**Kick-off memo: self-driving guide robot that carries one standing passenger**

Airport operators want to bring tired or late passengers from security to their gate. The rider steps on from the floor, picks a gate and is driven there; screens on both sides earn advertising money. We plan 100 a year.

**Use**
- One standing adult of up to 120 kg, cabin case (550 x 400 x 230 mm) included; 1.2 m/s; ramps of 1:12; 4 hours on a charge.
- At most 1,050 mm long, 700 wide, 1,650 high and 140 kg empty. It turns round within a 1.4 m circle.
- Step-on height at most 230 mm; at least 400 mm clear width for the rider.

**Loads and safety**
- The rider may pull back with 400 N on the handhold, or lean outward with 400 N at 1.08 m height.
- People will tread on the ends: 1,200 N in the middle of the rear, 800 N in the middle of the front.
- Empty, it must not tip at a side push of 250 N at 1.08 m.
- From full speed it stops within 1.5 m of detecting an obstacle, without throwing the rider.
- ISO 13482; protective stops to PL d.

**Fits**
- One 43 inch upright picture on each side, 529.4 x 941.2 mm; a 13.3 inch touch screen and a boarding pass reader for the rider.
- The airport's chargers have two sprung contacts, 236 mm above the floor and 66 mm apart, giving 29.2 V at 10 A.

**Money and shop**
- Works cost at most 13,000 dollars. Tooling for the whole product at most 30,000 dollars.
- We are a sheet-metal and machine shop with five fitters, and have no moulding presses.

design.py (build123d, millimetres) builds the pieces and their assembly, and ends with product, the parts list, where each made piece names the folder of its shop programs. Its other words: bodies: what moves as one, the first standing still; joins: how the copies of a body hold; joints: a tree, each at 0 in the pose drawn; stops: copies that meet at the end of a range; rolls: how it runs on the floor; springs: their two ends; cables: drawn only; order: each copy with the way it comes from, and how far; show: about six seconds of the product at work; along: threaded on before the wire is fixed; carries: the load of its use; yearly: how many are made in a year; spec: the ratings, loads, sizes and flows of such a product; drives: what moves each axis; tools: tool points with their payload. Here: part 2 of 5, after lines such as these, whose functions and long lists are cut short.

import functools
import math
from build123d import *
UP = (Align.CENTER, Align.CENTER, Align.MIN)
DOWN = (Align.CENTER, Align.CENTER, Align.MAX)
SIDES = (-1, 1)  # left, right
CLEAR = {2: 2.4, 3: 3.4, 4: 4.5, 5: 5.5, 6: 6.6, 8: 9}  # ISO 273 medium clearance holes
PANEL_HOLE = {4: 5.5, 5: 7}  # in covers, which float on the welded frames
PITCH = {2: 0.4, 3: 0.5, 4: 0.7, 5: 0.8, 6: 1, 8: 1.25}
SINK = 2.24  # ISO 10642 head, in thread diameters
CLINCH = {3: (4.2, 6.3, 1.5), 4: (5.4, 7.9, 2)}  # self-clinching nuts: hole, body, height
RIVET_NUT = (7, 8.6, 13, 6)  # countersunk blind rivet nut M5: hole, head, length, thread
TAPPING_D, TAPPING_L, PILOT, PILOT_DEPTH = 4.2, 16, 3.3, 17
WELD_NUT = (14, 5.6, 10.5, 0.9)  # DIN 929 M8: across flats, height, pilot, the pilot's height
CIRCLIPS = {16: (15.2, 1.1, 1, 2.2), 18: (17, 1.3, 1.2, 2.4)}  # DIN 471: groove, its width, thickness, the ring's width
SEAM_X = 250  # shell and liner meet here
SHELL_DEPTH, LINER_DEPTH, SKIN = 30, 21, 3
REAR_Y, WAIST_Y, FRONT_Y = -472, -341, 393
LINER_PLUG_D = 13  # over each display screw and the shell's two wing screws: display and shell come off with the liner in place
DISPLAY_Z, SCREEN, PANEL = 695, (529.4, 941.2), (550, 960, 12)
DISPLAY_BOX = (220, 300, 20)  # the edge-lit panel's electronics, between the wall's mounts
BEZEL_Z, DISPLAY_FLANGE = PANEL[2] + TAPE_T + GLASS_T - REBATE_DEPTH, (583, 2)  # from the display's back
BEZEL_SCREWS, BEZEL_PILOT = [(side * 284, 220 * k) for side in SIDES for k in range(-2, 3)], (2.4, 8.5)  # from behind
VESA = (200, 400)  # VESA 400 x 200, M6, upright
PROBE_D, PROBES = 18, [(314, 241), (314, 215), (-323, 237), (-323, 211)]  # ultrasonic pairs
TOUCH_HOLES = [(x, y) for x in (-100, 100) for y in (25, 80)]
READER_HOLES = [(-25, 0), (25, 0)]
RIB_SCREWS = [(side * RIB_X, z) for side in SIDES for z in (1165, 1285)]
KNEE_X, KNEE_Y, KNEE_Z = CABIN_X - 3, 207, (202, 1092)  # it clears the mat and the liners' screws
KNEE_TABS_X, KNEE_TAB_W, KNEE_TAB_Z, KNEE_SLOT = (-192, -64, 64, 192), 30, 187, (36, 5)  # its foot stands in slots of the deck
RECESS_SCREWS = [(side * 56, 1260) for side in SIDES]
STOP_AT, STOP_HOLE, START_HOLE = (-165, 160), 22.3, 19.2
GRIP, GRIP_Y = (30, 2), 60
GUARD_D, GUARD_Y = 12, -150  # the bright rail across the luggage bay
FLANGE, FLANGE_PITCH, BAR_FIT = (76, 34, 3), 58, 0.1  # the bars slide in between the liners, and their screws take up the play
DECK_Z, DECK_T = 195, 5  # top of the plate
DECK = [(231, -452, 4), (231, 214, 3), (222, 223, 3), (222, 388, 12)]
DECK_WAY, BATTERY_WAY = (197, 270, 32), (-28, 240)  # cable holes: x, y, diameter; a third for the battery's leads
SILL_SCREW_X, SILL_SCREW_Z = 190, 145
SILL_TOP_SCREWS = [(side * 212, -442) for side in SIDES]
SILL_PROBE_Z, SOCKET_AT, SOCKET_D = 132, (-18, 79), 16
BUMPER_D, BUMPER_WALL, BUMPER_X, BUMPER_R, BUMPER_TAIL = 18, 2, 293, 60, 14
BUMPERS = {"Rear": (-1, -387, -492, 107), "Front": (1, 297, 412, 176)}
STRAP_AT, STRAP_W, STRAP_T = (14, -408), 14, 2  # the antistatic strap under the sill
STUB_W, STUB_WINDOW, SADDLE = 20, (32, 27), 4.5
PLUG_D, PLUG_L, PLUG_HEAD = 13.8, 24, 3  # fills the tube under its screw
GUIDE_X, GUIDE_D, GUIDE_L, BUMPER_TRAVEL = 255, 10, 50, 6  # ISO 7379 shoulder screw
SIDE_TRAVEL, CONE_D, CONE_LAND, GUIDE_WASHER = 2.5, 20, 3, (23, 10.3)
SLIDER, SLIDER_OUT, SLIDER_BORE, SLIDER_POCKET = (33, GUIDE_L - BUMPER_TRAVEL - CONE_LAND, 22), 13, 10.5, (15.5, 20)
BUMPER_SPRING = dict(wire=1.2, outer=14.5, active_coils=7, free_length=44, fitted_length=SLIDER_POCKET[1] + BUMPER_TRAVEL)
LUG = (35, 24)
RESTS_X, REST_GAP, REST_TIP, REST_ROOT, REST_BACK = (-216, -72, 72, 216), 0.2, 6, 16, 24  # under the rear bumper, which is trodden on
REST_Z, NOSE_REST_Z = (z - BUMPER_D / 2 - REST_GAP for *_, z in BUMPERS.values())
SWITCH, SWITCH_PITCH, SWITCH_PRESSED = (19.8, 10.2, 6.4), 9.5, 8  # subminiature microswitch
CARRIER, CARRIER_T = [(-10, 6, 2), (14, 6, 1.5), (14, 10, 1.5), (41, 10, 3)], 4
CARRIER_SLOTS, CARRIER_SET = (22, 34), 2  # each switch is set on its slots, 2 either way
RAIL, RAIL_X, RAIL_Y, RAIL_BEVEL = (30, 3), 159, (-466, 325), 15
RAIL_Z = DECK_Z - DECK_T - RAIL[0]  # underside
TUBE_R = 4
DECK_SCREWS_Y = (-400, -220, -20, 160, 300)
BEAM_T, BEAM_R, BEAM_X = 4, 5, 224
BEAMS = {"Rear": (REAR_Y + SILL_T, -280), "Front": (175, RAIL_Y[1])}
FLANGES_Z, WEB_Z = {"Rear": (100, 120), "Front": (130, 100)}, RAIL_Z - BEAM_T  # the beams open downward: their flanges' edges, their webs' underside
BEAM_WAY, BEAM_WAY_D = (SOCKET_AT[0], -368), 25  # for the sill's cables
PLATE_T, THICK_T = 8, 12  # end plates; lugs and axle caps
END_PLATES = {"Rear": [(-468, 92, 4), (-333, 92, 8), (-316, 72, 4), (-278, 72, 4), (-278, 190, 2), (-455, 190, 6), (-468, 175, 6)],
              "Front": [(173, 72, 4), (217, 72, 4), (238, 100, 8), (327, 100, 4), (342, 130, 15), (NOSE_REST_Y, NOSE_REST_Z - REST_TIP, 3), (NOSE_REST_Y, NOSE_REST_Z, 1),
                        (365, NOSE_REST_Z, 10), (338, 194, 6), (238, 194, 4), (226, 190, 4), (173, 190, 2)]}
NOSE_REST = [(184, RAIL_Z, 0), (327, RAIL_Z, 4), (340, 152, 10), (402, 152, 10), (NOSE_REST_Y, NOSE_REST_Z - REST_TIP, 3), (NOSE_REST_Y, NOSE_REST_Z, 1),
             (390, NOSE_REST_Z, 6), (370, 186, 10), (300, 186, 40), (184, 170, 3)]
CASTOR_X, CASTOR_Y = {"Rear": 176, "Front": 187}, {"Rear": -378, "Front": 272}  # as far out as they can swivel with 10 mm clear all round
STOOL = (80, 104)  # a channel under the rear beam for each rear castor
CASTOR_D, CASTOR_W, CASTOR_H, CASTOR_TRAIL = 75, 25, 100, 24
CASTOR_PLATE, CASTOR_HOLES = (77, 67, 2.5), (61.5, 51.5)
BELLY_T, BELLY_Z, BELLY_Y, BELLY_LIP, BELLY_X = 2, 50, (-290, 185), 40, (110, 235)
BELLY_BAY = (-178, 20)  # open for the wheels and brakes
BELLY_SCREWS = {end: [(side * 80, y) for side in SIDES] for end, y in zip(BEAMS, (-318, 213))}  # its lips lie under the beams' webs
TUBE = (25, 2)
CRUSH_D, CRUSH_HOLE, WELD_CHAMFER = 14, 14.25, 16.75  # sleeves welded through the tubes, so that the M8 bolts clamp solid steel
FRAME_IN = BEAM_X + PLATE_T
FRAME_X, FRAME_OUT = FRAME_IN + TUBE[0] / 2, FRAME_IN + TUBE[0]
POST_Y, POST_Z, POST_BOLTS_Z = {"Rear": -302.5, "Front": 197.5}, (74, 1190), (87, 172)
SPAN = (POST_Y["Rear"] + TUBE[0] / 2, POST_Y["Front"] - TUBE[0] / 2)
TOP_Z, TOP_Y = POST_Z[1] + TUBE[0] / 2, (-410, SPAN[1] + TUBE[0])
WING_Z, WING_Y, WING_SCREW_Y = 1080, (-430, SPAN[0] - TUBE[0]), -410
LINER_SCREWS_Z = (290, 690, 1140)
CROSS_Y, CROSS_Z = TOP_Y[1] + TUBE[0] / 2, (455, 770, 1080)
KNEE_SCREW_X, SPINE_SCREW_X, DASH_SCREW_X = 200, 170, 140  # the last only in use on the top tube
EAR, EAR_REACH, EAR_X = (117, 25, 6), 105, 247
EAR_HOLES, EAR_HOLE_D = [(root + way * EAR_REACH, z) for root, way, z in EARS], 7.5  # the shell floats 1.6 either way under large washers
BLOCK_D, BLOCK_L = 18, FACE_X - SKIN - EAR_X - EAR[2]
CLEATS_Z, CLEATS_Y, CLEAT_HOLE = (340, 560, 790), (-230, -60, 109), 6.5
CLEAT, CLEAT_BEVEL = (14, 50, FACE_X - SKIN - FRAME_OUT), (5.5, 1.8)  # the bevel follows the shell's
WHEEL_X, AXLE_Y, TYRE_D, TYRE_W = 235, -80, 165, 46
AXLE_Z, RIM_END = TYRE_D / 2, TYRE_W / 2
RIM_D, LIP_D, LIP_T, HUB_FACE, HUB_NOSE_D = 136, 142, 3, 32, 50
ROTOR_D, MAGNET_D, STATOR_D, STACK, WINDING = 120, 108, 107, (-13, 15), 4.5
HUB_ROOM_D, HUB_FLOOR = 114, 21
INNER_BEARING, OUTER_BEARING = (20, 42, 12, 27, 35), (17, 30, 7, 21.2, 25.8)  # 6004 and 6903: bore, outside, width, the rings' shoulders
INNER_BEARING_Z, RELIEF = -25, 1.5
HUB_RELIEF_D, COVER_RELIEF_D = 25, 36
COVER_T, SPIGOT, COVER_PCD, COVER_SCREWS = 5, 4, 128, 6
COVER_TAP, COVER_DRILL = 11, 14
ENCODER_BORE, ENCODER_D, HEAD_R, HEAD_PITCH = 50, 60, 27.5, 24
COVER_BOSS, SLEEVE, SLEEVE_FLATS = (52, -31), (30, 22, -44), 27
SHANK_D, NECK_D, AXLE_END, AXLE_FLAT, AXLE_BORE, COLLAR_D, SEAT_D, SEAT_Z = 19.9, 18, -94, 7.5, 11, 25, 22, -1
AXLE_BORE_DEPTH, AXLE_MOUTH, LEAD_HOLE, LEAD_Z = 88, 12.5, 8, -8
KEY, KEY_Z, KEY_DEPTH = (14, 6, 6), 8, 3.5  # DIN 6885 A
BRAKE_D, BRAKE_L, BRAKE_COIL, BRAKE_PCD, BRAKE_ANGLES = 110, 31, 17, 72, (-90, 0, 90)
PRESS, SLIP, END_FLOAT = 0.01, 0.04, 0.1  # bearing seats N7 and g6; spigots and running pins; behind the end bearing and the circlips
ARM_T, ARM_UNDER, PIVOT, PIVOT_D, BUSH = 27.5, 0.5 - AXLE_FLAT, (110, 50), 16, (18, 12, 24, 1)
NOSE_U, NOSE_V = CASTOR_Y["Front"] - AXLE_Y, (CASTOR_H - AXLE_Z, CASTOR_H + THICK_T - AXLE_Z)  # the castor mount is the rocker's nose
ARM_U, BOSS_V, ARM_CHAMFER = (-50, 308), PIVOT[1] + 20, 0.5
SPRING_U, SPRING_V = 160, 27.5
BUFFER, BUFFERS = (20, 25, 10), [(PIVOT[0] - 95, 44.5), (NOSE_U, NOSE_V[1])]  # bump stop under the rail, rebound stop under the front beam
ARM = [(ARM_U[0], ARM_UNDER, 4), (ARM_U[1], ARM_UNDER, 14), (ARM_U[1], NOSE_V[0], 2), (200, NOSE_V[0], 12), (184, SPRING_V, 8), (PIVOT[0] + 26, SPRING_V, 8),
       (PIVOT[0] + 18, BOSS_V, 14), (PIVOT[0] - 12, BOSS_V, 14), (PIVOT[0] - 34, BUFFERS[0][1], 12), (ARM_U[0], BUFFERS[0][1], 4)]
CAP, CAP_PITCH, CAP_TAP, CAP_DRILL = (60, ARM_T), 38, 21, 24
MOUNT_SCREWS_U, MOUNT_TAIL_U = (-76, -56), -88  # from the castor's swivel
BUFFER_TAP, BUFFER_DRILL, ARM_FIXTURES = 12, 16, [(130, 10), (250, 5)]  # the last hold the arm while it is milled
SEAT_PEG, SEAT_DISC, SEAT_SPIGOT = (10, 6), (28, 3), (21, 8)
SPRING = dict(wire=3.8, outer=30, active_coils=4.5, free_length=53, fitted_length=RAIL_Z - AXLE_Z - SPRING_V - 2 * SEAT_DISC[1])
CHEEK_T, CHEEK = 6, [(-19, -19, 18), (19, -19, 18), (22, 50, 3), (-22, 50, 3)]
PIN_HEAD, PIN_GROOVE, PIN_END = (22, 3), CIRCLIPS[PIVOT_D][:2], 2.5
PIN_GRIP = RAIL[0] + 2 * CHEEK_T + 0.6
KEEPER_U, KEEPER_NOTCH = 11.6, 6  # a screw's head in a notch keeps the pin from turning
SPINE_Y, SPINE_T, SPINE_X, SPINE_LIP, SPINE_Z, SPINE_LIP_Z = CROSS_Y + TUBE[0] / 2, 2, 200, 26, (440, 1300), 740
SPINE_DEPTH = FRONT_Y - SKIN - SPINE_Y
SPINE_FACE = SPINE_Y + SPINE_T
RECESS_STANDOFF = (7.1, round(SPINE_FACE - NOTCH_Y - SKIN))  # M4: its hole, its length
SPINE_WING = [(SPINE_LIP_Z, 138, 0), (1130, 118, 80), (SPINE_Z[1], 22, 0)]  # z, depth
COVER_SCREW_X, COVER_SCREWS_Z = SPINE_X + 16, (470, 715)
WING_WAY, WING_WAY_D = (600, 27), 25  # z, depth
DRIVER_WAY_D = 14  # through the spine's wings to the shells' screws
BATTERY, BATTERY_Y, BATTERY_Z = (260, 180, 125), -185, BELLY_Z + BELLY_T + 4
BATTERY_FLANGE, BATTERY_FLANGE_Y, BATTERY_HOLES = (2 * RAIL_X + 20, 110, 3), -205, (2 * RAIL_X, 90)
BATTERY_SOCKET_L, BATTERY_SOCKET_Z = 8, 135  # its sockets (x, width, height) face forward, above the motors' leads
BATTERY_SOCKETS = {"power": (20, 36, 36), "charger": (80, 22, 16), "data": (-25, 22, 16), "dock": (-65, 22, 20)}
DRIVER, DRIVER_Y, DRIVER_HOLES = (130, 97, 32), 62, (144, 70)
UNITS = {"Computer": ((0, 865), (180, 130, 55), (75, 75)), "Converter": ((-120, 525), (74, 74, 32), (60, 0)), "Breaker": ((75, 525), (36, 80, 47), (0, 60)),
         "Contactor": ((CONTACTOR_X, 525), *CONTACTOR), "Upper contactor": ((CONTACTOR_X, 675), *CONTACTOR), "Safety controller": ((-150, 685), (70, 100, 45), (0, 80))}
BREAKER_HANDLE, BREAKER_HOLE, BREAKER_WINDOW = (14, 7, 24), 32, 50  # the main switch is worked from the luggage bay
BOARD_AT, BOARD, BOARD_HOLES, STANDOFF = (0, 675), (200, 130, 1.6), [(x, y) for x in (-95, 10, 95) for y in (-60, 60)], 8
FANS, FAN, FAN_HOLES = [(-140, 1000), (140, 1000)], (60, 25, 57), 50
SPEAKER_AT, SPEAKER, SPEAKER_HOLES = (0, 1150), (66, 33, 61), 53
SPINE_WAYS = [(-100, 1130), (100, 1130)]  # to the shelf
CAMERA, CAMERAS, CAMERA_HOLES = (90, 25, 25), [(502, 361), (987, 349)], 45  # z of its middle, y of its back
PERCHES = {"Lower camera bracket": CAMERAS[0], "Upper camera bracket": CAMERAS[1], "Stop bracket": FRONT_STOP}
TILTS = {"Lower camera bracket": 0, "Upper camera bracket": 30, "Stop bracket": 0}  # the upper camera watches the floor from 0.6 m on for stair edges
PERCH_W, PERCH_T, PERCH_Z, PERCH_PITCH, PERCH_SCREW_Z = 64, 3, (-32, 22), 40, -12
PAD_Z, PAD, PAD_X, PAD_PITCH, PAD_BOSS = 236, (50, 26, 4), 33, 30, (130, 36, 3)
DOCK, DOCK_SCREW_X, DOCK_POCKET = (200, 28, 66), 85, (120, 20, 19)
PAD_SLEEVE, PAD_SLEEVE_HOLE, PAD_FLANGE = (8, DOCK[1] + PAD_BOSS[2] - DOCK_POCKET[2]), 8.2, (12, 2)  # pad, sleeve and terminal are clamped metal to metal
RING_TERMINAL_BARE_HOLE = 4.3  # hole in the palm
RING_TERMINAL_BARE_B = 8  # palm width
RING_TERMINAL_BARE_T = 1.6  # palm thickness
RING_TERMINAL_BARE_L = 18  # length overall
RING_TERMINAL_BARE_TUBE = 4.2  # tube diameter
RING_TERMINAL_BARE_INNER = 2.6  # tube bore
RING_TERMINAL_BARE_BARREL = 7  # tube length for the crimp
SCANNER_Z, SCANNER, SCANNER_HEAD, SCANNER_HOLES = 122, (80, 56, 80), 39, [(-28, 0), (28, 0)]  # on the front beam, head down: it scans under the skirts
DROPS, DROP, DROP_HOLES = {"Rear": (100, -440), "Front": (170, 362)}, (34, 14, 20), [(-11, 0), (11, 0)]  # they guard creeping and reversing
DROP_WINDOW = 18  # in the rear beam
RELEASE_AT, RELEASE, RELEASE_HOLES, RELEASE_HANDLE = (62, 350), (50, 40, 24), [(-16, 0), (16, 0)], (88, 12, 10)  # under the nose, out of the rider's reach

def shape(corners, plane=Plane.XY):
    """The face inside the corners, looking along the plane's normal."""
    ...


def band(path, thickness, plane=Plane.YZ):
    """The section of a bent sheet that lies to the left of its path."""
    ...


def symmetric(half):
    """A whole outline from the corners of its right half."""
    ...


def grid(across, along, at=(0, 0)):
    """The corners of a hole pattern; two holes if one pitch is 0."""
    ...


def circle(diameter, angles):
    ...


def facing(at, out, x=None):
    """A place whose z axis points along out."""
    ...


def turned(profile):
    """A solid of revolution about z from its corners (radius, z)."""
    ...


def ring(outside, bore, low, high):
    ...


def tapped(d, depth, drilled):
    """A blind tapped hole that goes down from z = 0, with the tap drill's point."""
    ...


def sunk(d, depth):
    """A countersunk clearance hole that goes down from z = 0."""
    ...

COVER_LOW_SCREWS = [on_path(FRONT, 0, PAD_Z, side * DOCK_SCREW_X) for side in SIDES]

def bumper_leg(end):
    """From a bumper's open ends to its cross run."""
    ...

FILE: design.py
def make_bumper(end):
    """A tube round both corners; y runs from its stubs toward its cross run."""
    run = bumper_leg(end) - BUMPER_TAIL
    with BuildPart() as bumper:
        with BuildLine() as path:
            FilletPolyline((-BUMPER_X, -BUMPER_TAIL), (-BUMPER_X, run), (BUMPER_X, run), (BUMPER_X, -BUMPER_TAIL), radius=BUMPER_R)
        with BuildSketch(Plane((-BUMPER_X, -BUMPER_TAIL, 0), z_dir=(0, 1, 0))):
            Circle(BUMPER_D / 2)
            Circle(BUMPER_D / 2 - BUMPER_WALL, mode=Mode.SUBTRACT)
        sweep(path=path.line)
        Cylinder(CLEAR[5] / 2, 3 * BUMPER_X, rotation=(0, 90, 0), mode=Mode.SUBTRACT)
    return bumper.part


def make_rear_bumper():
    return make_bumper("Rear")


def make_front_bumper():
    return make_bumper("Front")


BAR_HALF = SEAM_X - LINER_DEPTH - BAR_FIT - FLANGE[2]


def make_grip():
    return ring(GRIP[0], GRIP[0] - 2 * GRIP[1], -BAR_HALF, BAR_HALF)


def make_luggage_rail():
    return ring(GUARD_D, 0, -BAR_HALF, BAR_HALF)


def make_bar_flange():
    with BuildPart() as flange:
        with BuildSketch():
            SlotOverall(*FLANGE[:2])
            with GridLocations(FLANGE_PITCH / 2, 0, 3, 1):  # the middle hole vents the weld
                Circle(CLEAR[5] / 2, mode=Mode.SUBTRACT)
        extrude(amount=FLANGE[2])
    return flange.part


# ================================================================ frames
INBOARD, OUTBOARD, AHEAD, BEHIND = (1, 0, 0), (-1, 0, 0), (0, 1, 0), (0, -1, 0)
NUT = RIVET_NUT[0]
TUBE_SINKS = {NUT: RIVET_NUT[1], CRUSH_HOLE: WELD_CHAMFER}
# Square tubes along z: section, ends, and holes (z, wall, diameter). Those of rivet nuts and sleeves are countersunk.
POST_HOLES = [*((z, way, CRUSH_HOLE) for z in POST_BOLTS_Z for way in (INBOARD, OUTBOARD)), *((z, INBOARD, NUT) for z in LINER_SCREWS_Z)]
MOUNT_HOLES = [(side * VESA[0] / 2, way, d) for side in SIDES for way, d in ((INBOARD, LINER_PLUG_D + 2), (OUTBOARD, CLEAR[6]))]
TUBES = {
    "Rail": (RAIL, RAIL_Y, [*((y, AHEAD, NUT) for y in DECK_SCREWS_Y), (AXLE_Y + SPRING_U, BEHIND, SEAT_PEG[0]),
                            *((BATTERY_FLANGE_Y + side * BATTERY_HOLES[1] / 2, BEHIND, NUT) for side in SIDES)]),
    "Rear post": (TUBE, POST_Z, [*POST_HOLES, *((z, way, CLEAT_HOLE) for z in CLEATS_Z for way in (INBOARD, OUTBOARD))]),
    "Front post": (TUBE, POST_Z, [*POST_HOLES, *((z, way, CRUSH_HOLE) for z in CROSS_Z for way in (AHEAD, BEHIND))]),
    "Top rail": (TUBE, TOP_Y, [*((GRIP_Y + side * FLANGE_PITCH / 2, INBOARD, NUT) for side in SIDES), *((y, way, CLEAT_HOLE) for y in CLEATS_Y for way in (INBOARD, OUTBOARD))]),
    "Upper mount": (TUBE, SPAN, MOUNT_HOLES),
    "Lower mount": (TUBE, SPAN, [*MOUNT_HOLES, *((GUARD_Y + side * FLANGE_PITCH / 2, INBOARD, NUT) for side in SIDES)]),
    "Bottom rail": (TUBE, SPAN, []),
    "Wing tube": (TUBE, WING_Y, [(WING_SCREW_Y, INBOARD, NUT)]),
    "Cross tube": (TUBE, (-FRAME_OUT, FRAME_OUT), [(side * x, way, d) for side in SIDES for x, way, d in
                                                  ((FRAME_X, AHEAD, CRUSH_HOLE), (FRAME_X, BEHIND, CRUSH_HOLE), (SPINE_SCREW_X, AHEAD, NUT), (KNEE_SCREW_X, BEHIND, NUT), (DASH_SCREW_X, BEHIND, NUT))]),
}


def make_tube(name):
    (size, wall), (start, end), holes = TUBES[name]
    with BuildPart() as tube:
        with BuildSketch(Plane.XY.offset(start - size)):
            RectangleRounded(size, size, TUBE_R)
            RectangleRounded(size - 2 * wall, size - 2 * wall, TUBE_R - wall, mode=Mode.SUBTRACT)
        extrude(amount=end - start + size)
        lean = math.radians(RAIL_BEVEL if name == "Rail" else 0)  # the rails end under the sill's nose
        split(bisect_by=Plane((0, 0, start), z_dir=(0, -math.sin(lean), math.cos(lean))))
        for z, way, d in holes:
            with Locations(facing(Vector(way) * size / 2 + Vector(0, 0, z), way)):
                if d in TUBE_SINKS:
                    Cone(d / 2, TUBE_SINKS[d] / 2, (TUBE_SINKS[d] - d) / 2, align=DOWN, mode=Mode.SUBTRACT)
                Cylinder(d / 2, size / 2, align=DOWN, mode=Mode.SUBTRACT)
    return tube.part


def make_crush_sleeve():
    return ring(CRUSH_D, CLEAR[8], -TUBE[0], 0)


def beam_path(end):
    (rear, front), r = BEAMS[end], BEAM_R + BEAM_T
    return [(front, FLANGES_Z[end][1], 0), (front, RAIL_Z, r), (rear, RAIL_Z, r), (rear, FLANGES_Z[end][0], 0)]


def castor_holes(end):
    return [spot for side in SIDES for spot in grid(*CASTOR_HOLES[::-1], (side * CASTOR_X[end], CASTOR_Y[end]))]


def drop_places(end):
    return [(side * DROPS[end][0], DROPS[end][1]) for side in SIDES]


SCANNER_SCREWS = [(x, SCANNER_Z + z) for x, z in SCANNER_HOLES]


def make_front_beam():
    """A channel across the robot that arches over the rockers' noses and carries the scanner."""
    with BuildPart() as beam:
        extrude(band(beam_path("Front"), BEAM_T), BEAM_X, both=True)
        with BuildSketch(Plane.XY.offset(WEB_Z)):
            with Locations(*BELLY_SCREWS["Front"]):
                Circle(4 / 2)
        extrude(amount=BEAM_T, mode=Mode.SUBTRACT)
        with BuildSketch(Plane.XZ.offset(-BEAMS["Front"][1])):
            with Locations(*SCANNER_SCREWS):
                Circle(CLEAR[5] / 2)
        extrude(amount=BEAM_T, mode=Mode.SUBTRACT)
    return beam.part


def make_rear_beam():
    """A channel across the robot that stands on the rear castors and carries the sill."""
    with BuildPart() as beam:
        extrude(band(beam_path("Rear"), BEAM_T), BEAM_X, both=True)
        with BuildSketch(Plane.XY.offset(WEB_Z)):
            for spots, hole in (([*BELLY_SCREWS["Rear"], STRAP_AT], 4), (drop_places("Rear"), DROP_WINDOW), ([BEAM_WAY], BEAM_WAY_D)):
                with Locations(*spots):
                    Circle(hole / 2)
        extrude(amount=BEAM_T, mode=Mode.SUBTRACT)
        with BuildSketch(Plane.XZ.offset(-BEAMS["Rear"][0])):
            with Locations(*grid(2 * SILL_SCREW_X, 0, (0, SILL_SCREW_Z))):
                Circle(4 / 2)
            with Locations((0, SILL_PROBE_Z)):
                Circle(PROBE_D / 2 + 2)
        extrude(amount=-BEAM_T, mode=Mode.SUBTRACT)
    return beam.part


STOOL_PATH = [(-STOOL[1] / 2, WEB_Z, 0), (-STOOL[1] / 2, CASTOR_H, BEAM_R + BEAM_T), (STOOL[1] / 2, CASTOR_H, BEAM_R + BEAM_T), (STOOL[1] / 2, WEB_Z, 0)]


def make_castor_stool():
    """Welded under the rear beam; a rear castor screws into its weld nuts from below."""
    with BuildPart() as stool:
        extrude(band(STOOL_PATH, BEAM_T), STOOL[0] / 2, both=True)
        with BuildSketch(Plane.XY.offset(CASTOR_H)):
            with GridLocations(*CASTOR_HOLES[::-1], 2, 2):
                Circle((WELD_NUT[2] + 0.2) / 2)
        extrude(amount=BEAM_T, mode=Mode.SUBTRACT)
    return stool.part


def make_nose_rest():
    """A rib across the front beam's web; it reaches out over the scanner, and the front bumper slides on it."""
    with BuildPart() as rest:
        extrude(shape(NOSE_REST), PLATE_T)
    return rest.part


def make_bumper_rest():
    """A gusset in the rear beam; its tongue reaches through the sill, and the bumper slides on it."""
    tip, flange = BUMPERS["Rear"][2] - BUMPER_D / 4, BEAMS["Rear"][0] + BEAM_T
    back, foot, chamfer = flange + REST_BACK, REST_Z - REST_ROOT, BEAM_R + 1
    with BuildPart() as rest:
        extrude(shape([(tip, REST_Z, 1), (tip, REST_Z - REST_TIP, 3), (REAR_Y, foot, 10), (back, foot, 10), (back, WEB_Z, 0), (flange + chamfer, WEB_Z, 0),
                       (flange, WEB_Z - chamfer, 0), (flange, REST_Z, 2)]), PLATE_T)
    return rest.part


def switch_y(end):
    way, stub_y, *_ = BUMPERS[end]
    return stub_y + way * (SLIDER[1] / 2 + SWITCH_PRESSED)


def carrier_holes(end):
    way, *_, z = BUMPERS[end]
    return [(switch_y(end), z - way * slot) for slot in CARRIER_SLOTS]


def make_switch_carrier():
    with BuildPart() as carrier:
        with BuildSketch():
            add(shape([*CARRIER, *((u, -v, r) for u, v, r in CARRIER[::-1])]))
            with Locations(*((u, 0) for u in CARRIER_SLOTS)):
                SlotCenterToCenter(2 * CARRIER_SET, CLEAR[4], 90, mode=Mode.SUBTRACT)
            with GridLocations(SWITCH_PITCH, 0, 2, 1):
                Circle(2 / 2, mode=Mode.SUBTRACT)
        extrude(amount=CARRIER_T)
    return carrier.part


def make_end_plate(end):
    """Closes a beam; takes a post and a bumper switch's carrier. The front one ends in a tongue under the bumper."""
    with BuildPart() as plate:
        with BuildSketch():
            add(shape(END_PLATES[end]))
            with Locations(*((POST_Y[end], z) for z in POST_BOLTS_Z)):
                Circle(8 / 2, mode=Mode.SUBTRACT)
            with Locations(*carrier_holes(end)):
                Circle(4 / 2, mode=Mode.SUBTRACT)
        extrude(amount=PLATE_T)
    return plate.part


def make_lug():
    with BuildPart() as lug:
        with BuildSketch():
            root = FRAME_IN - GUIDE_X
            add(shape([(root, -LUG[1] / 2, 0), (root + LUG[0], -LUG[1] / 2, 6), (root + LUG[0], LUG[1] / 2, 6), (root, LUG[1] / 2, 0)]))
            Circle(8 / 2, mode=Mode.SUBTRACT)
        extrude(amount=THICK_T)
    return lug.part


def make_cheek():
    with BuildPart() as cheek:
        with BuildSketch():
            add(shape(CHEEK))
            Circle(PIVOT_D / 2, mode=Mode.SUBTRACT)
            with Locations((KEEPER_U, 0)):
                Circle(3 / 2, mode=Mode.SUBTRACT)
        extrude(amount=CHEEK_T)
    return cheek.part


def make_ear():
    with BuildPart() as ear:
        with BuildSketch():
            add(shape([(0, -EAR[1] / 2, 0), (EAR[0], -EAR[1] / 2, 8), (EAR[0], EAR[1] / 2, 8), (0, EAR[1] / 2, 0)]))
            with Locations((EAR_REACH, 0)):
                Circle(EAR_HOLE_D / 2, mode=Mode.SUBTRACT)
        extrude(amount=EAR[2])
    return ear.part


def make_shell_block():
    """A boss that is bonded inside a shell, in a jig that follows the wall frame's ears."""
    return turned([(PILOT / 2, 0), (BLOCK_D / 2, 0), (BLOCK_D / 2, BLOCK_L), (0, BLOCK_L), (0, PILOT_DEPTH + 0.3 * PILOT), (PILOT / 2, PILOT_DEPTH)])


CLEAT_SECTION = [(-CLEAT[0] / 2, 0), (CLEAT[0] / 2, 0), (CLEAT[0] / 2, CLEAT[2] - CLEAT_BEVEL[1]), (CLEAT[0] / 2 - CLEAT_BEVEL[0], CLEAT[2]), (-CLEAT[0] / 2, CLEAT[2])]

def make_shell_cleat():
    """Bonded inside a shell's narrow strips, in the same jig as the blocks; x points to the wall's edge."""
    with BuildPart() as cleat:
        with BuildSketch(Plane.XZ):
            Polygon(*CLEAT_SECTION, align=None)
        extrude(amount=CLEAT[1] / 2, both=True)
        Hole(PILOT / 2)
    return cleat.part


DECK_SCREWS = [(side * RAIL_X, y) for side in SIDES for y in DECK_SCREWS_Y]
SENSOR_SCREWS = [(u + x, v + y) for end in DROPS for u, v in drop_places(end) for x, y in DROP_HOLES]
RELEASE_SCREWS = [(RELEASE_AT[0] + x, RELEASE_AT[1] + y) for x, y in RELEASE_HOLES]
BATTERY_SCREWS = grid(*BATTERY_HOLES, (0, BATTERY_FLANGE_Y))
DECK_WAYS = [*grid(2 * DECK_WAY[0], 0, (0, DECK_WAY[1])), BATTERY_WAY]
DOCK_Y = FRONT_Y - SKIN - DOCK[1] / 2
DOCK_SCREWS = grid(2 * DOCK_SCREW_X, 0, (0, DOCK_Y))
DRIVER_SCREWS = grid(*DRIVER_HOLES, (0, DRIVER_Y))


def make_deck():
    sinks = [(DECK_SCREWS, sunk(5, DECK_T)), (SENSOR_SCREWS, sunk(3, DECK_T)), (RELEASE_SCREWS, sunk(4, DECK_T))]
    with BuildPart() as deck:
        with BuildSketch():
            add(shape(symmetric(DECK)))
            for spots, hole in ((DECK_WAYS, DECK_WAY[2]), (DOCK_SCREWS, CLEAR[4]), (SILL_TOP_SCREWS, 4)):
                with Locations(*spots):
                    Circle(hole / 2, mode=Mode.SUBTRACT)
            with Locations(*((x, KNEE_Y + SKIN / 2) for x in KNEE_TABS_X)):
                SlotOverall(*KNEE_SLOT, mode=Mode.SUBTRACT)
        extrude(amount=DECK_T)
        for spots, hole in sinks:
            with Locations(*((x, y, DECK_T) for x, y in spots)):
                add(hole, mode=Mode.SUBTRACT)
    return deck.part


BELLY_LIP_Z = WEB_Z - BELLY_T
BELLY = [(BELLY_Y[0] - BELLY_LIP, BELLY_LIP_Z, 0), (BELLY_Y[0], BELLY_LIP_Z, BELLY_T), (BELLY_Y[0], BELLY_Z, 2 * BELLY_T),
         (BELLY_Y[1], BELLY_Z, 2 * BELLY_T), (BELLY_Y[1], BELLY_LIP_Z, BELLY_T), (BELLY_Y[1] + BELLY_LIP, BELLY_LIP_Z, 0)]


def make_belly_plate():
    narrow, wide = BELLY_X
    wings = [(BELLY_Y[0] + 14, BELLY_BAY[0]), (BELLY_BAY[1], BELLY_Y[1] - 14)]
    outline = [(narrow, REAR_Y, 0), *(c for a, b in wings for c in ((narrow, a, 4), (wide, a, 10), (wide, b, 10), (narrow, b, 4))), (narrow, FRONT_Y, 0)]
    with BuildPart() as belly:
        extrude(band(BELLY, BELLY_T), SEAM_X, both=True)
        with BuildSketch():
            add(shape(symmetric(outline)))
            for spots, hole in ((BELLY_SCREWS["Rear"] + BELLY_SCREWS["Front"], PANEL_HOLE[4]), (DRIVER_SCREWS, CLINCH[4][0])):
                with Locations(*spots):
                    Circle(hole / 2, mode=Mode.SUBTRACT)
        extrude(amount=DECK_Z, mode=Mode.INTERSECT)
    return belly.part


# On the spine x is the robot's z, y its x, and z runs forward from the cross tubes.
SPINE = [(-SPINE_X - SPINE_LIP, SPINE_DEPTH - SPINE_T, 0), (-SPINE_X, SPINE_DEPTH - SPINE_T, SPINE_T), (-SPINE_X, 0, 2 * SPINE_T),
         (SPINE_X, 0, 2 * SPINE_T), (SPINE_X, SPINE_DEPTH - SPINE_T, SPINE_T), (SPINE_X + SPINE_LIP, SPINE_DEPTH - SPINE_T, 0)]
SPINE_SCREWS = [(side * SPINE_SCREW_X, z) for side in SIDES for z in CROSS_Z]
UNIT_SCREWS = [spot for at, _, holes in UNITS.values() for spot in grid(*holes, at)]
PERCH_SCREWS = [spot for z, _ in PERCHES.values() for spot in grid(PERCH_PITCH, 0, (0, z + PERCH_SCREW_Z))]
FAN_SCREWS = [spot for at in FANS for spot in grid(FAN_HOLES, FAN_HOLES, at)]
SPEAKER_SCREWS = grid(SPEAKER_HOLES, SPEAKER_HOLES, SPEAKER_AT)
BOARD_SCREWS = [(BOARD_AT[0] - x, BOARD_AT[1] + y) for x, y in BOARD_HOLES]


def make_spine():
    """The folded tray that stiffens the front column and carries the electronics."""
    side_view = [(SPINE_Z[0], -1, 0), (SPINE_Z[0], SPINE_DEPTH + 1, 0), (SPINE_LIP_Z, SPINE_DEPTH + 1, 0), *SPINE_WING, (SPINE_Z[1], -1, 0)]
    holes = [(SPINE_SCREWS, CLEAR[5]), (UNIT_SCREWS + PERCH_SCREWS + FAN_SCREWS + RIB_SCREWS, CLEAR[4]), (SPEAKER_SCREWS + BOARD_SCREWS, CLINCH[3][0]),
             (FANS, FAN[2]), ([SPEAKER_AT], SPEAKER[2]), (SPINE_WAYS, WING_WAY_D), ([UNITS["Breaker"][0]], BREAKER_HOLE), (RECESS_SCREWS, RECESS_STANDOFF[0]),
             ([(side * COVER_SCREW_X, z) for side in SIDES for z in COVER_SCREWS_Z], CLINCH[4][0])]
    with BuildPart() as spine:
        extrude(band(SPINE, SPINE_T), SPINE_Z[1])
        extrude(shape(side_view, Plane.XZ), SEAM_X, both=True, mode=Mode.INTERSECT)
        with BuildSketch():
            for spots, hole in holes:
                with Locations(*((z, x) for x, z in spots)):
                    Circle(hole / 2)
        extrude(amount=SPINE_DEPTH, mode=Mode.SUBTRACT)
        with Locations((WING_WAY[0], 0, WING_WAY[1])):
            Cylinder(WING_WAY_D / 2, 2 * SEAM_X, rotation=(90, 0, 0), mode=Mode.SUBTRACT)
        with Locations(*((z, 0, y - SPINE_Y) for y, z in EAR_HOLES if y > SPINE_Y and z > SPINE_Z[0])):
            Cylinder(DRIVER_WAY_D / 2, 2 * SEAM_X, rotation=(90, 0, 0), mode=Mode.SUBTRACT)
    return spine.part


def perch_path(name):
    (low, high), face, tilt = PERCH_Z, PERCHES[name][1], math.radians(TILTS[name])
    return [(SPINE_FACE, high, 0), (SPINE_FACE, low, 2 * PERCH_T), (face + low * math.tan(tilt), low, 2 * PERCH_T), (face + high * math.sin(tilt), high * math.cos(tilt), 0)]


def perch_face(name):
    """The middle of a bracket's front, in the bracket's coordinates."""
    return Location((0, PERCHES[name][1], 0), (-90 - TILTS[name], 0, 0))


def make_perch(name):
    """A channel on the spine that holds a camera, or the front stop button, just behind the front cover."""
    spots, hole = ([(0, 0)], STOP_HOLE) if name == "Stop bracket" else (grid(CAMERA_HOLES, 0), CLEAR[3])
    with BuildPart() as bracket:
        extrude(band(perch_path(name), PERCH_T), PERCH_W / 2, both=True)
        with Locations(*((x, SPINE_FACE, z) for x, z in grid(PERCH_PITCH, 0, (0, PERCH_SCREW_Z)))):
            Cylinder(CLINCH[4][0] / 2, 4 * PERCH_T, rotation=(90, 0, 0), mode=Mode.SUBTRACT)
        with Locations(*(perch_face(name) * Pos(x, y) for x, y in spots)):
            Cylinder(hole / 2, 4 * PERCH_T, mode=Mode.SUBTRACT)
    return bracket.part


PAD_SCREWS = [spot for side in SIDES for spot in grid(PAD_PITCH, 0, (side * PAD_X, PAD_Z))]


def make_dock_block():
    """The insulator of the charging pads; it also holds the front cover's foot."""
    face = DOCK_Y + DOCK[1] / 2
    with BuildPart() as block:
        with Locations((0, DOCK_Y, DECK_Z)):
            Box(*DOCK, align=UP)
        with BuildSketch(Plane.XZ.offset(-face)):
            with Locations((0, PAD_Z)):
                RectangleRounded(*PAD_BOSS[:2], 4)
        extrude(amount=-PAD_BOSS[2])
        with BuildSketch(Plane.XZ.offset(DOCK[1] - face)):  # room for the nuts and leads
            with Locations((0, DECK_Z + DOCK_POCKET[1])):
                RectangleRounded(DOCK_POCKET[0], DOCK[2], 8, align=(Align.CENTER, Align.MIN))
        extrude(amount=-DOCK_POCKET[2], mode=Mode.SUBTRACT)
        with Locations(*((x, face, z) for x, z in PAD_SCREWS)):
            Cylinder(PAD_SLEEVE_HOLE / 2, DOCK[1], rotation=(90, 0, 0), mode=Mode.SUBTRACT)
        with Locations(*(facing((x, y, DECK_Z), (0, 0, -1)) for x, y in DOCK_SCREWS), *(place * Pos(0, 0, -SKIN) for place in COVER_LOW_SCREWS)):
            Cylinder(PILOT / 2, PILOT_DEPTH, align=DOWN, mode=Mode.SUBTRACT)
    return block.part


def make_charging_pad():
    hole = sunk(4, PAD[2])
    with BuildPart() as pad:
        with BuildSketch():
            RectangleRounded(*PAD[:2], 3)
        extrude(amount=PAD[2])
        with Locations((0, 0, PAD[2])), GridLocations(PAD_PITCH, 0, 2, 1):
            add(hole, mode=Mode.SUBTRACT)
    return pad.part


PAD_SLEEVE_PROFILE = [(PAD_SLEEVE[0] / 2 - 0.3, 0), (PAD_SLEEVE[0] / 2, 0.3), (PAD_SLEEVE[0] / 2, PAD_SLEEVE[1]), (PAD_FLANGE[0] / 2, PAD_SLEEVE[1]), (PAD_FLANGE[0] / 2, PAD_SLEEVE[1] + PAD_FLANGE[1])]


def make_pad_sleeve():
    """Carries the screw's clamp and the current from the pad's back to the terminal; its flange only keeps the pad on the block."""
    return turned([(CLEAR[4] / 2, 0), *PAD_SLEEVE_PROFILE, (CLEAR[4] / 2, PAD_SLEEVE_PROFILE[-1][1])])


def make_power_board():
    with BuildPart() as board:
        with BuildSketch():
            Rectangle(*BOARD[:2])
            with Locations(*BOARD_HOLES):
                Circle(3.2 / 2, mode=Mode.SUBTRACT)
        extrude(amount=BOARD[2])
    return board.part


# ================================================================ drive
# On the wheel's pieces z runs outboard along the axle, and x points up.
EDGE = 0.5  # lead-in chamfer
ARM_FACE = RAIL_X + ARM_T / 2 - WHEEL_X
INNER_END, OUTER_END = INNER_BEARING_Z + INNER_BEARING[2], HUB_FLOOR + OUTER_BEARING[2]
COVER_HOLES = circle(COVER_PCD, range(0, 360, 360 // COVER_SCREWS))
HEAD_SCREWS = grid(HEAD_PITCH, 0, (0, HEAD_R))
SPIGOT_R, ENCODER_SEAT_R = ROTOR_D / 2 - SLIP, (ENCODER_BORE - SLIP) / 2
HUB_SEAT_R, COVER_SEAT_R = OUTER_BEARING[1] / 2 - PRESS, INNER_BEARING[1] / 2 - PRESS  # N7
# Turned profiles (radius, z), each from the outboard end, but the hub's inside from the inboard end.
HUB_OUTSIDE = [(HUB_NOSE_D / 2, HUB_FACE), (ROTOR_D / 2, RIM_END + LIP_T), (LIP_D / 2 - EDGE, RIM_END + LIP_T), (LIP_D / 2, RIM_END + LIP_T - EDGE),
               (LIP_D / 2, RIM_END), (RIM_D / 2, RIM_END), (RIM_D / 2, 1 - RIM_END), (RIM_D / 2 - EDGE, -RIM_END)]
HUB_INSIDE = [(ROTOR_D / 2 + EDGE, -RIM_END), (ROTOR_D / 2, EDGE - RIM_END), (ROTOR_D / 2, STACK[1]), (HUB_ROOM_D / 2, STACK[1]), (HUB_ROOM_D / 2, HUB_FLOOR),
              (HUB_SEAT_R + EDGE, HUB_FLOOR), (HUB_SEAT_R, HUB_FLOOR + EDGE), (HUB_SEAT_R, OUTER_END + END_FLOAT),
              (HUB_RELIEF_D / 2, OUTER_END + END_FLOAT), (HUB_RELIEF_D / 2, OUTER_END + RELIEF)]
COVER_FRONT = [(ENCODER_SEAT_R - EDGE, INNER_END), (ENCODER_SEAT_R, INNER_END - EDGE), (ENCODER_SEAT_R, SPIGOT - RIM_END), (SPIGOT_R - EDGE, SPIGOT - RIM_END),
               (SPIGOT_R, SPIGOT - RIM_END - EDGE), (SPIGOT_R, -RIM_END), (LIP_D / 2, -RIM_END)]
COVER_BACK = [(LIP_D / 2, EDGE - RIM_END - COVER_T), (LIP_D / 2 - EDGE, -RIM_END - COVER_T), (COVER_BOSS[0] / 2, -RIM_END - COVER_T), (COVER_BOSS[0] / 2, COVER_BOSS[1]),
              (SLEEVE[0] / 2, COVER_BOSS[1]), (SLEEVE[0] / 2, SLEEVE[2] + EDGE), (SLEEVE[0] / 2 - EDGE, SLEEVE[2])]
COVER_INSIDE = [(COVER_SEAT_R + EDGE, INNER_END), (COVER_SEAT_R, INNER_END - EDGE), (COVER_SEAT_R, INNER_BEARING_Z), (COVER_RELIEF_D / 2, INNER_BEARING_Z),
                (COVER_RELIEF_D / 2, INNER_BEARING_Z - RELIEF), (SLEEVE[1] / 2, INNER_BEARING_Z - RELIEF)]
# The outer rings turn under the load and are pressed in; the inner rings slide on the axle, so no force crosses the balls.
OUTER_SEAT_R, INNER_SEAT_R, NECK_R = (OUTER_BEARING[0] - PRESS) / 2, (INNER_BEARING[0] - PRESS) / 2, (NECK_D - SLIP) / 2
AXLE_FRONT = [(OUTER_SEAT_R - EDGE, OUTER_END), (OUTER_SEAT_R, OUTER_END - EDGE), (OUTER_SEAT_R, HUB_FLOOR), (SEAT_D / 2 - 0.3, HUB_FLOOR), (SEAT_D / 2 + PRESS, HUB_FLOOR - 1),
              (SEAT_D / 2 + PRESS, SEAT_Z), (COLLAR_D / 2, SEAT_Z)]
AXLE_BACK = [(COLLAR_D / 2, INNER_END), (INNER_SEAT_R, INNER_END), (INNER_SEAT_R, INNER_BEARING_Z), (SHANK_D / 2, INNER_BEARING_Z - 1), (SHANK_D / 2, ARM_FACE), (NECK_R, ARM_FACE),
             (NECK_R, AXLE_END + EDGE), (NECK_R - EDGE, AXLE_END)]
AXLE_CLIP_Z = ARM_FACE - ARM_T - END_FLOAT - CIRCLIPS[NECK_D][2]  # the groove's flank that bears
SLEEVE_FLAT_Z = COVER_BOSS[1] - 2


def make_hub():
    """The rim: it takes the tyre outside, and the magnet ring and the outer bearing inside."""
    body, hole = turned([(0, HUB_FACE), *HUB_OUTSIDE, *HUB_INSIDE, (0, OUTER_END + RELIEF)]), tapped(4, COVER_TAP, COVER_DRILL)
    with BuildPart() as hub:
        add(body)
        with Locations(*(facing((x, y, -RIM_END), (0, 0, -1)) for x, y in COVER_HOLES)):
            add(hole, mode=Mode.SUBTRACT)
    return hub.part


def make_hub_cover():
    """Closes the hub, holds the inner bearing and the encoder ring, and drives the brake disc by two flats."""
    body = turned([*COVER_FRONT, *COVER_BACK, (SLEEVE[1] / 2, SLEEVE[2]), *COVER_INSIDE[::-1]])
    with BuildPart() as cover:
        add(body)
        with Locations(*COVER_HOLES):
            Hole(CLEAR[4] / 2)
        with Locations(*((0, side * (SLEEVE_FLATS + 4) / 2, SLEEVE_FLAT_Z) for side in SIDES)):
            Box(SLEEVE[0], 4, SLEEVE[0], align=DOWN, mode=Mode.SUBTRACT)
    return cover.part


def make_axle():
    """Stands still between its shoulder and a circlip. A key holds the stator, a flat takes the reaction torque, and the leads leave through the bore."""
    bore_end = AXLE_END + AXLE_BORE_DEPTH
    body = turned([(0, OUTER_END), *AXLE_FRONT, *AXLE_BACK, (AXLE_MOUTH / 2, AXLE_END), (AXLE_BORE / 2, AXLE_END + 0.3 * (AXLE_MOUTH - AXLE_BORE)),
                   (AXLE_BORE / 2, bore_end), (0, bore_end + 0.3 * AXLE_BORE)])
    groove = ring(SHANK_D, CIRCLIPS[NECK_D][0], AXLE_CLIP_Z, AXLE_CLIP_Z + CIRCLIPS[NECK_D][1])
    with BuildPart() as axle:
        add(body)
        add(groove, mode=Mode.SUBTRACT)
        with Locations((-AXLE_FLAT, 0, ARM_FACE)):
            Box(SHANK_D, SHANK_D, 2 * ARM_T, align=(Align.MAX, Align.CENTER, Align.MAX), mode=Mode.SUBTRACT)
        with BuildSketch(Plane((SEAT_D / 2 - KEY_DEPTH, 0, KEY_Z), (0, 0, 1), (1, 0, 0))):
            SlotOverall(*KEY[:2])
        extrude(amount=KEY[2], mode=Mode.SUBTRACT)
        with Locations(facing((0, 0, LEAD_Z), (1, 0, 0))):
            Cylinder(LEAD_HOLE / 2, COLLAR_D, align=UP, mode=Mode.SUBTRACT)
    return axle.part


BRAKE_HOLES = [(u, v) for v, u in circle(BRAKE_PCD, BRAKE_ANGLES)]
CAP_Z = -AXLE_FLAT - THICK_T


def make_arm():
    """The rocker: drive axle behind, then pivot and spring, the castor mount on its end; x runs forward from the axle, y up. The same piece serves both sides."""
    cap_hole, buffer_hole = tapped(8, CAP_TAP, CAP_DRILL), tapped(6, BUFFER_TAP, BUFFER_DRILL)
    with BuildPart() as arm:
        with BuildSketch():
            add(shape(ARM))
        extrude(amount=ARM_T / 2, both=True)
        chamfer(arm.faces().filter_by(Plane.XY).edges(), ARM_CHAMFER)
        with BuildSketch():
            with Locations((0, -NECK_D / 2)):  # the axle's seat
                SlotOverall(2 * NECK_D, NECK_D, 90)
            with Locations(PIVOT):
                Circle(BUSH[0] / 2)
            with Locations(*BRAKE_HOLES, *ARM_FIXTURES):
                Circle(CLEAR[5] / 2)
        extrude(amount=ARM_T / 2, both=True, mode=Mode.SUBTRACT)
        with Locations(*(facing((side * CAP_PITCH / 2, ARM_UNDER, 0), (0, -1, 0)) for side in SIDES)):
            add(cap_hole, mode=Mode.SUBTRACT)
        with Locations(facing((*BUFFERS[0], 0), (0, 1, 0))):
            add(buffer_hole, mode=Mode.SUBTRACT)
        with Locations(*(facing((NOSE_U + u, NOSE_V[0], 0), (0, 1, 0)) for u in MOUNT_SCREWS_U)):  # M8 for the castor mount
            Cylinder(8 / 2, NOSE_V[0] - ARM_UNDER, align=DOWN, mode=Mode.SUBTRACT)
        with Locations(facing((SPRING_U, SPRING_V, 0), (0, 1, 0))):
            Cylinder(SEAT_PEG[0] / 2, SPRING_V - ARM_UNDER, align=DOWN, mode=Mode.SUBTRACT)
    return arm.part


MOUNT_ARM_X = RAIL_X - CASTOR_X["Front"]
MOUNT_SCREWS, MOUNT_BUFFER = [(MOUNT_ARM_X, u) for u in MOUNT_SCREWS_U], (MOUNT_ARM_X, 0)


def make_castor_mount():
    """Lies on the rocker's end and reaches forward and outboard, along x; the castor screws into it from below, the rebound stop from above."""
    inner, outer, half = MOUNT_ARM_X - ARM_T / 2, CASTOR_PLATE[1] / 2, (CASTOR_PLATE[0] + 3) / 2
    with BuildPart() as mount:
        with BuildSketch():
            add(shape([(inner, MOUNT_TAIL_U, 5), (inner + ARM_T, MOUNT_TAIL_U, 5), (outer, -half, 5), (outer, half, 5), (inner, half, 5)]))
            for spots, hole in ((grid(*CASTOR_HOLES[::-1]), 8), (MOUNT_SCREWS, CLEAR[8]), ([MOUNT_BUFFER], 6)):
                with Locations(*spots):
                    Circle(hole / 2, mode=Mode.SUBTRACT)
        extrude(amount=THICK_T)
    return mount.part


def make_axle_cap():
    """Bears on the axle's flat, half a millimetre clear of the arm; its screws are drawn to 10 N m."""
    with BuildPart() as cap:
        with BuildSketch():
            RectangleRounded(CAP[0], CAP[1] - 1.5, 4)
            with GridLocations(CAP_PITCH, 0, 2, 1):
                Circle(CLEAR[8] / 2, mode=Mode.SUBTRACT)
        extrude(amount=THICK_T)
    return cap.part


PIN_R, PIN_L = (PIVOT_D - SLIP) / 2, PIN_GRIP + PIN_GROOVE[1] + PIN_END
PIN_PROFILE = [(PIN_R - EDGE, PIN_L), (PIN_R, PIN_L - 1), (PIN_R, 0), (PIN_HEAD[0] / 2, 0), (PIN_HEAD[0] / 2, -PIN_HEAD[1])]
SEAT_PROFILE = [(SEAT_PEG[0] / 2 - EDGE, -SEAT_PEG[1]), (SEAT_PEG[0] / 2 + SLIP, 1 - SEAT_PEG[1]), (SEAT_PEG[0] / 2 + SLIP, 0), (SEAT_DISC[0] / 2, 0), (SEAT_DISC[0] / 2, SEAT_DISC[1]),
                (SEAT_SPIGOT[0] / 2, SEAT_DISC[1]), (SEAT_SPIGOT[0] / 2, SEAT_DISC[1] + SEAT_SPIGOT[1] - 2), (SEAT_SPIGOT[0] / 2 - 1, SEAT_DISC[1] + SEAT_SPIGOT[1])]


def make_pivot_pin():
    body, groove = turned([(0, PIN_L), *PIN_PROFILE, (0, -PIN_HEAD[1])]), ring(PIN_HEAD[0], PIN_GROOVE[0], PIN_GRIP, PIN_GRIP + PIN_GROOVE[1])
    with BuildPart() as pin:
        add(body)
        add(groove, mode=Mode.SUBTRACT)
        with Locations((KEEPER_U, 0)):
            Hole(KEEPER_NOTCH / 2)
    return pin.part


def make_spring_seat():
    return turned([(0, SEAT_PROFILE[0][1]), *SEAT_PROFILE, (0, SEAT_PROFILE[-1][1])])


def make_coil(spring):
    return ring(spring["outer"], spring["outer"] - 2 * spring["wire"], 0, spring["fitted_length"])


def make_suspension_spring():
    return make_coil(SPRING)


def make_bumper_spring():
    return make_coil(BUMPER_SPRING)


STUB_END = BUMPER_X - BUMPER_D / 2 - GUIDE_X
STUB_TAP, STUB_DRILL = 15, 18  # from a millimetre above the saddle
SLIDER_OUTLINE = [(x, way * y, r) for way in SIDES for x, y, r in
                  [(SLIDER_OUT - SLIDER[0], SLIDER[1] / 2, 1), (SLIDER_OUT, SLIDER[1] / 2, 2), (SLIDER_OUT, STUB_W / 2, 5.5), (STUB_END + SADDLE, STUB_W / 2, 1)][::-way]]


CONE_DEPTH = (CONE_D - SLIDER_BORE) / 2
CONE_PROFILE = [(SLIDER_BORE / 2 + 0.25, 0.25 - CONE_DEPTH), (CONE_D / 2, 0), (CONE_D / 2, CONE_LAND)]
CONE_BORE = GUIDE_D + 0.1


def make_bumper_slider():
    """Rides on a shoulder screw along y, in a slot that takes up the bent tube's tolerance; its stub passes through the shell, and a saddle keeps the tube from tilting."""
    hole = tapped(5, STUB_TAP, STUB_DRILL)
    with BuildPart() as slider:
        extrude(shape(SLIDER_OUTLINE), SLIDER[2] / 2, both=True)
        for d, depth in ((SLIDER_BORE, SLIDER[1]), SLIDER_POCKET):
            with BuildSketch(Plane.XZ.offset(SLIDER[1] / 2)):
                SlotCenterToCenter(2 * SIDE_TRAVEL, d)
            extrude(amount=-depth, mode=Mode.SUBTRACT)
        with Locations(facing((0, SLIDER[1] / 2, 0), (0, 1, 0))):  # the cone's seat
            Cone(GUIDE_D / 2, CONE_D / 2, (CONE_D - GUIDE_D) / 2, align=DOWN, mode=Mode.SUBTRACT)
        with Locations((BUMPER_X - GUIDE_X, 0, 0)):
            Cylinder(BUMPER_D / 2, SLIDER[1], rotation=(90, 0, 0), mode=Mode.SUBTRACT)
        with Locations(facing((STUB_END + 1, 0, 0), (1, 0, 0))):
            add(hole, mode=Mode.SUBTRACT)
    return slider.part


def make_guide_cone():
    """Under the shoulder screw's head: it centres the left slider, and a push of 40 N from either side cams that off its switch."""
    return turned([(CONE_BORE / 2, CONE_PROFILE[0][1]), *CONE_PROFILE, (CONE_BORE / 2, CONE_LAND)])


def make_guide_washer():
    """In the cone's place on the right: it spans the slider's seat, and stops it at one depth wherever the tube puts it."""
    return ring(*GUIDE_WASHER, 0, CONE_LAND)


PLUG_PROFILE = [(PLUG_D / 2 - 1, -PLUG_L), (PLUG_D / 2, 1 - PLUG_L), (PLUG_D / 2, 0), (BUMPER_D / 2, 0), (BUMPER_D / 2, 1), (BUMPER_D / 2 - 2, PLUG_HEAD)]


def make_tube_plug():
    body = turned([(0, -PLUG_L), *PLUG_PROFILE, (0, PLUG_HEAD)])
    with BuildPart() as plug:
        add(body)
        with Locations((0, 0, -BUMPER_TAIL)):
            Cylinder(CLEAR[5] / 2, BUMPER_D, rotation=(0, 90, 0), mode=Mode.SUBTRACT)
    return plug.part


# ================================================================ bought parts
CAP_HEADS = {2: (3.8, 1.5), 3: (5.5, 2.5), 4: (7, 3), 5: (8.5, 4), 6: (10, 5), 8: (13, 6)}  # ISO 4762: head, key
BUTTON_HEADS = {3: (5.7, 2), 4: (7.6, 2.5), 5: (9.5, 3), 6: (10.5, 4), 8: (14, 5)}  # ISO 7380
NUTS = {4: (7, 5), 8: (13, 9.2)}  # ISO 10511: across flats, height


@functools.cache
def make_screw(name):
    """A standard screw by its name; the origin lies on the face that bears, or on top of a countersunk head."""
    kind, size = name.split()
    d, length = (float(v) for v in size.lstrip("M").split("x"))
    tip = [(0, -length), (0.38 * d, -length), (d / 2, 0.12 * d - length)]
    if kind == "ISO4762":
        (head, key), top = CAP_HEADS[d], d
        profile = [*tip, (d / 2, 0), (head / 2, 0), (head / 2, 0.9 * d), (0.45 * head, top)]
    elif kind == "ISO7380":
        (head, key), top = BUTTON_HEADS[d], 0.55 * d
        profile = [*tip, (d / 2, 0), (head / 2, 0), (head / 2, 0.15 * top), (0.45 * head, 0.4 * top), (0.35 * head, 0.75 * top), (0.22 * head + 0.3, top)]
    elif kind == "ISO10642":
        key, top = BUTTON_HEADS[d][1], 0
        profile = [*tip, (d / 2, (1 - SINK) * d / 2), (SINK * d / 2, 0)]
    else:
        key, top = 0.6 * d, 0.83 * d
        profile = [(0, -length), (0.1 * d, -length), (d / 2, 0.8 * d - length), (d / 2, 0), (0.95 * d, 0), (0.95 * d, 0.48 * d), (0.62 * d, top)]
    body = turned([*profile, (0, top)])
    with BuildPart() as screw:
        add(body)
        with BuildSketch(Plane.XY.offset(top)):
            RegularPolygon(key / 2, 6, major_radius=False)
        extrude(amount=-0.4 * d, mode=Mode.SUBTRACT)
    return screw.part


def make_nut(d, flats, height):
    with BuildPart() as nut:
        with BuildSketch():
            RegularPolygon(flats / 2, 6, major_radius=False)
            Circle(d / 2, mode=Mode.SUBTRACT)
        extrude(amount=height)
    return nut.part


def make_weld_nut():
    flats, height, pilot, pilot_height = WELD_NUT
    body, spigot = make_nut(8, flats, height), ring(pilot, 8, -pilot_height, 0)
    with BuildPart() as nut:
        add([body, spigot])
    return nut.part


def make_clinch_nut(d):
    hole, body, height = CLINCH[d]
    return turned([(d / 2, -0.9), (hole / 2, -0.9), (hole / 2, 0), (body / 2, 0), (body / 2, height), (d / 2, height)])


def make_rivet_nut(d=5):
    """Drawn before it is set; its head lies flush at z = 0."""
    hole, head, length, threaded_for = RIVET_NUT
    neck = d / 2 + 0.3
    return turned([(neck, 0), (head / 2, 0), (hole / 2, (hole - head) / 2), (hole / 2, 0.4 - length), (hole / 2 - 0.4, -length), (d / 2, -length),
                   (d / 2, threaded_for - length), (neck, threaded_for - length)])


def make_case(size, holes=(), radius=3, depth=8):
    """A closed unit that stands on z = 0, with holes (x, y, diameter) in its base."""
    with BuildPart() as case:
        with BuildSketch():
            RectangleRounded(*size[:2], radius)
        extrude(amount=size[2])
        for x, y, d in holes:
            with Locations((x, y)):
                Cylinder(d / 2, depth, align=UP, mode=Mode.SUBTRACT)
    return case.part


def taps(holes, depth=8):
    """The threads of such holes, for the parts list."""
    return [{"male": False, "d": d, "pitch": PITCH[d], "from": [x, y, 0], "to": [x, y, depth]} for x, y, d in holes]


def threaded(spots, d):
    return [(x, y, d) for x, y in spots]

BASE_HOLES = {"Display": threaded(grid(*VESA), 6), "Touch screen": threaded(TOUCH_HOLES, 4), "Pass reader": threaded(READER_HOLES, 3),
              "Scanner": threaded(SCANNER_HOLES, 5), "Drop sensor": threaded(DROP_HOLES, 3), "Camera": threaded(grid(CAMERA_HOLES, 0), 3),
              "Release case": threaded(RELEASE_HOLES, 4),
              **{name: threaded(grid(*holes), 4) for name, (_, _, holes) in UNITS.items()}}


def make_finned(name, fins):
    """The computer and the converter: a case with cooling fins."""
    size = UNITS[name][1]
    body = make_case(size, BASE_HOLES[name])
    with BuildPart() as unit:
        add(body)
        with Locations((0, 0, size[2])), GridLocations((size[0] - 10) / fins, 0, fins, 1):
            Box(5, size[1], size[2] / 4, align=DOWN, mode=Mode.SUBTRACT)
    return unit.part


def make_switchgear(name):
    """The breaker and the contactors: a stepped case with a terminal shoulder at each end."""
    size = UNITS[name][1]
    body = make_case(size, BASE_HOLES[name])
    with BuildPart() as unit:
        add(body)
        with Locations((0, 0, size[2])):
            with GridLocations(0, size[1], 1, 2):
                Box(size[0], size[1] / 2, size[2] / 3, align=DOWN, mode=Mode.SUBTRACT)
        if name == "Breaker":
            Box(*BREAKER_HANDLE, align=DOWN)
    return unit.part


def make_flanged(size, holes, thread):
    """The servo driver: a case on a base plate with four holes."""
    body = make_case(size, radius=6)
    with BuildPart() as unit:
        add(body)
        with BuildSketch():
            RectangleRounded(holes[0] + 3 * thread, size[1] - 12, 3)
            with GridLocations(*holes, 2, 2):
                Circle(CLEAR[thread] / 2, mode=Mode.SUBTRACT)
        extrude(amount=3)
    return unit.part


BATTERY_SOCKET_Y = BATTERY_Y + BATTERY[1] / 2 + BATTERY_SOCKET_L


def make_battery():
    body = make_case(BATTERY, radius=6)
    with BuildPart() as battery:
        add(body)
        with BuildSketch(Plane.XY.offset(RAIL_Z - BATTERY_Z)):
            with Locations((0, BATTERY_FLANGE_Y - BATTERY_Y)):
                RectangleRounded(*BATTERY_FLANGE[:2], 3)
                with GridLocations(*BATTERY_HOLES, 2, 2):
                    Circle(PANEL_HOLE[5] / 2, mode=Mode.SUBTRACT)
        extrude(amount=-BATTERY_FLANGE[2])
        with BuildSketch(Plane.XZ.offset(-BATTERY[1] / 2)):
            for x, wide, high in BATTERY_SOCKETS.values():
                with Locations((x, BATTERY_SOCKET_Z - BATTERY_Z)):
                    RectangleRounded(wide, high, 3)
        extrude(amount=-BATTERY_SOCKET_L)
    return battery.part


def make_ring_terminal_bare_lug():
    end = RING_TERMINAL_BARE_L - RING_TERMINAL_BARE_B / 2
    with BuildPart() as lug:
        with BuildSketch():
            Circle(RING_TERMINAL_BARE_B / 2)
            with Locations((RING_TERMINAL_BARE_B / 4, 0)):
                Rectangle(RING_TERMINAL_BARE_B / 2 + 0.2, RING_TERMINAL_BARE_B)
            Circle(RING_TERMINAL_BARE_HOLE / 2, mode=Mode.SUBTRACT)
        extrude(amount=RING_TERMINAL_BARE_T)
        with BuildSketch(Plane.YZ.offset(RING_TERMINAL_BARE_B / 2)):  # the flat palm opens into the tube
            with Locations((0, RING_TERMINAL_BARE_T / 2)):
                RectangleRounded(RING_TERMINAL_BARE_B, RING_TERMINAL_BARE_T, 0.2 * RING_TERMINAL_BARE_T)
        with BuildSketch(Plane.YZ.offset(end - RING_TERMINAL_BARE_BARREL)):
            with Locations((0, RING_TERMINAL_BARE_TUBE / 2)):
                RectangleRounded(RING_TERMINAL_BARE_TUBE, RING_TERMINAL_BARE_TUBE, RING_TERMINAL_BARE_TUBE / 2 - 0.02)  # as good as round
        loft()
        with BuildSketch(Plane.YZ.offset(end - RING_TERMINAL_BARE_BARREL)):
            with Locations((0, RING_TERMINAL_BARE_TUBE / 2)):
                Circle(RING_TERMINAL_BARE_TUBE / 2)
        extrude(amount=RING_TERMINAL_BARE_BARREL)
        with BuildSketch(Plane.YZ.offset(end)):
            with Locations((0, RING_TERMINAL_BARE_TUBE / 2)):
                Circle(RING_TERMINAL_BARE_INNER / 2)
        extrude(amount=-RING_TERMINAL_BARE_BARREL, mode=Mode.SUBTRACT)
        with Locations((end - RING_TERMINAL_BARE_BARREL + 1.3, 0, RING_TERMINAL_BARE_TUBE)):
            Cylinder(0.8, RING_TERMINAL_BARE_TUBE, mode=Mode.SUBTRACT)  # to see that the wire is home
    return lug.part


def make_display():
    """Open frame, with a mounting flange along each long side."""
    body = make_case(PANEL, BASE_HOLES["Display"], depth=10)
    with BuildPart() as display:
        add(body)
        Box(*DISPLAY_BOX, align=DOWN)
        with BuildSketch(Plane.XY.offset(BEZEL_Z)):
            RectangleRounded(DISPLAY_FLANGE[0], PANEL[1], 3)
            with Locations(*BEZEL_SCREWS):
                Circle(CLEAR[3] / 2, mode=Mode.SUBTRACT)
        extrude(amount=-DISPLAY_FLANGE[1])
    return display.part
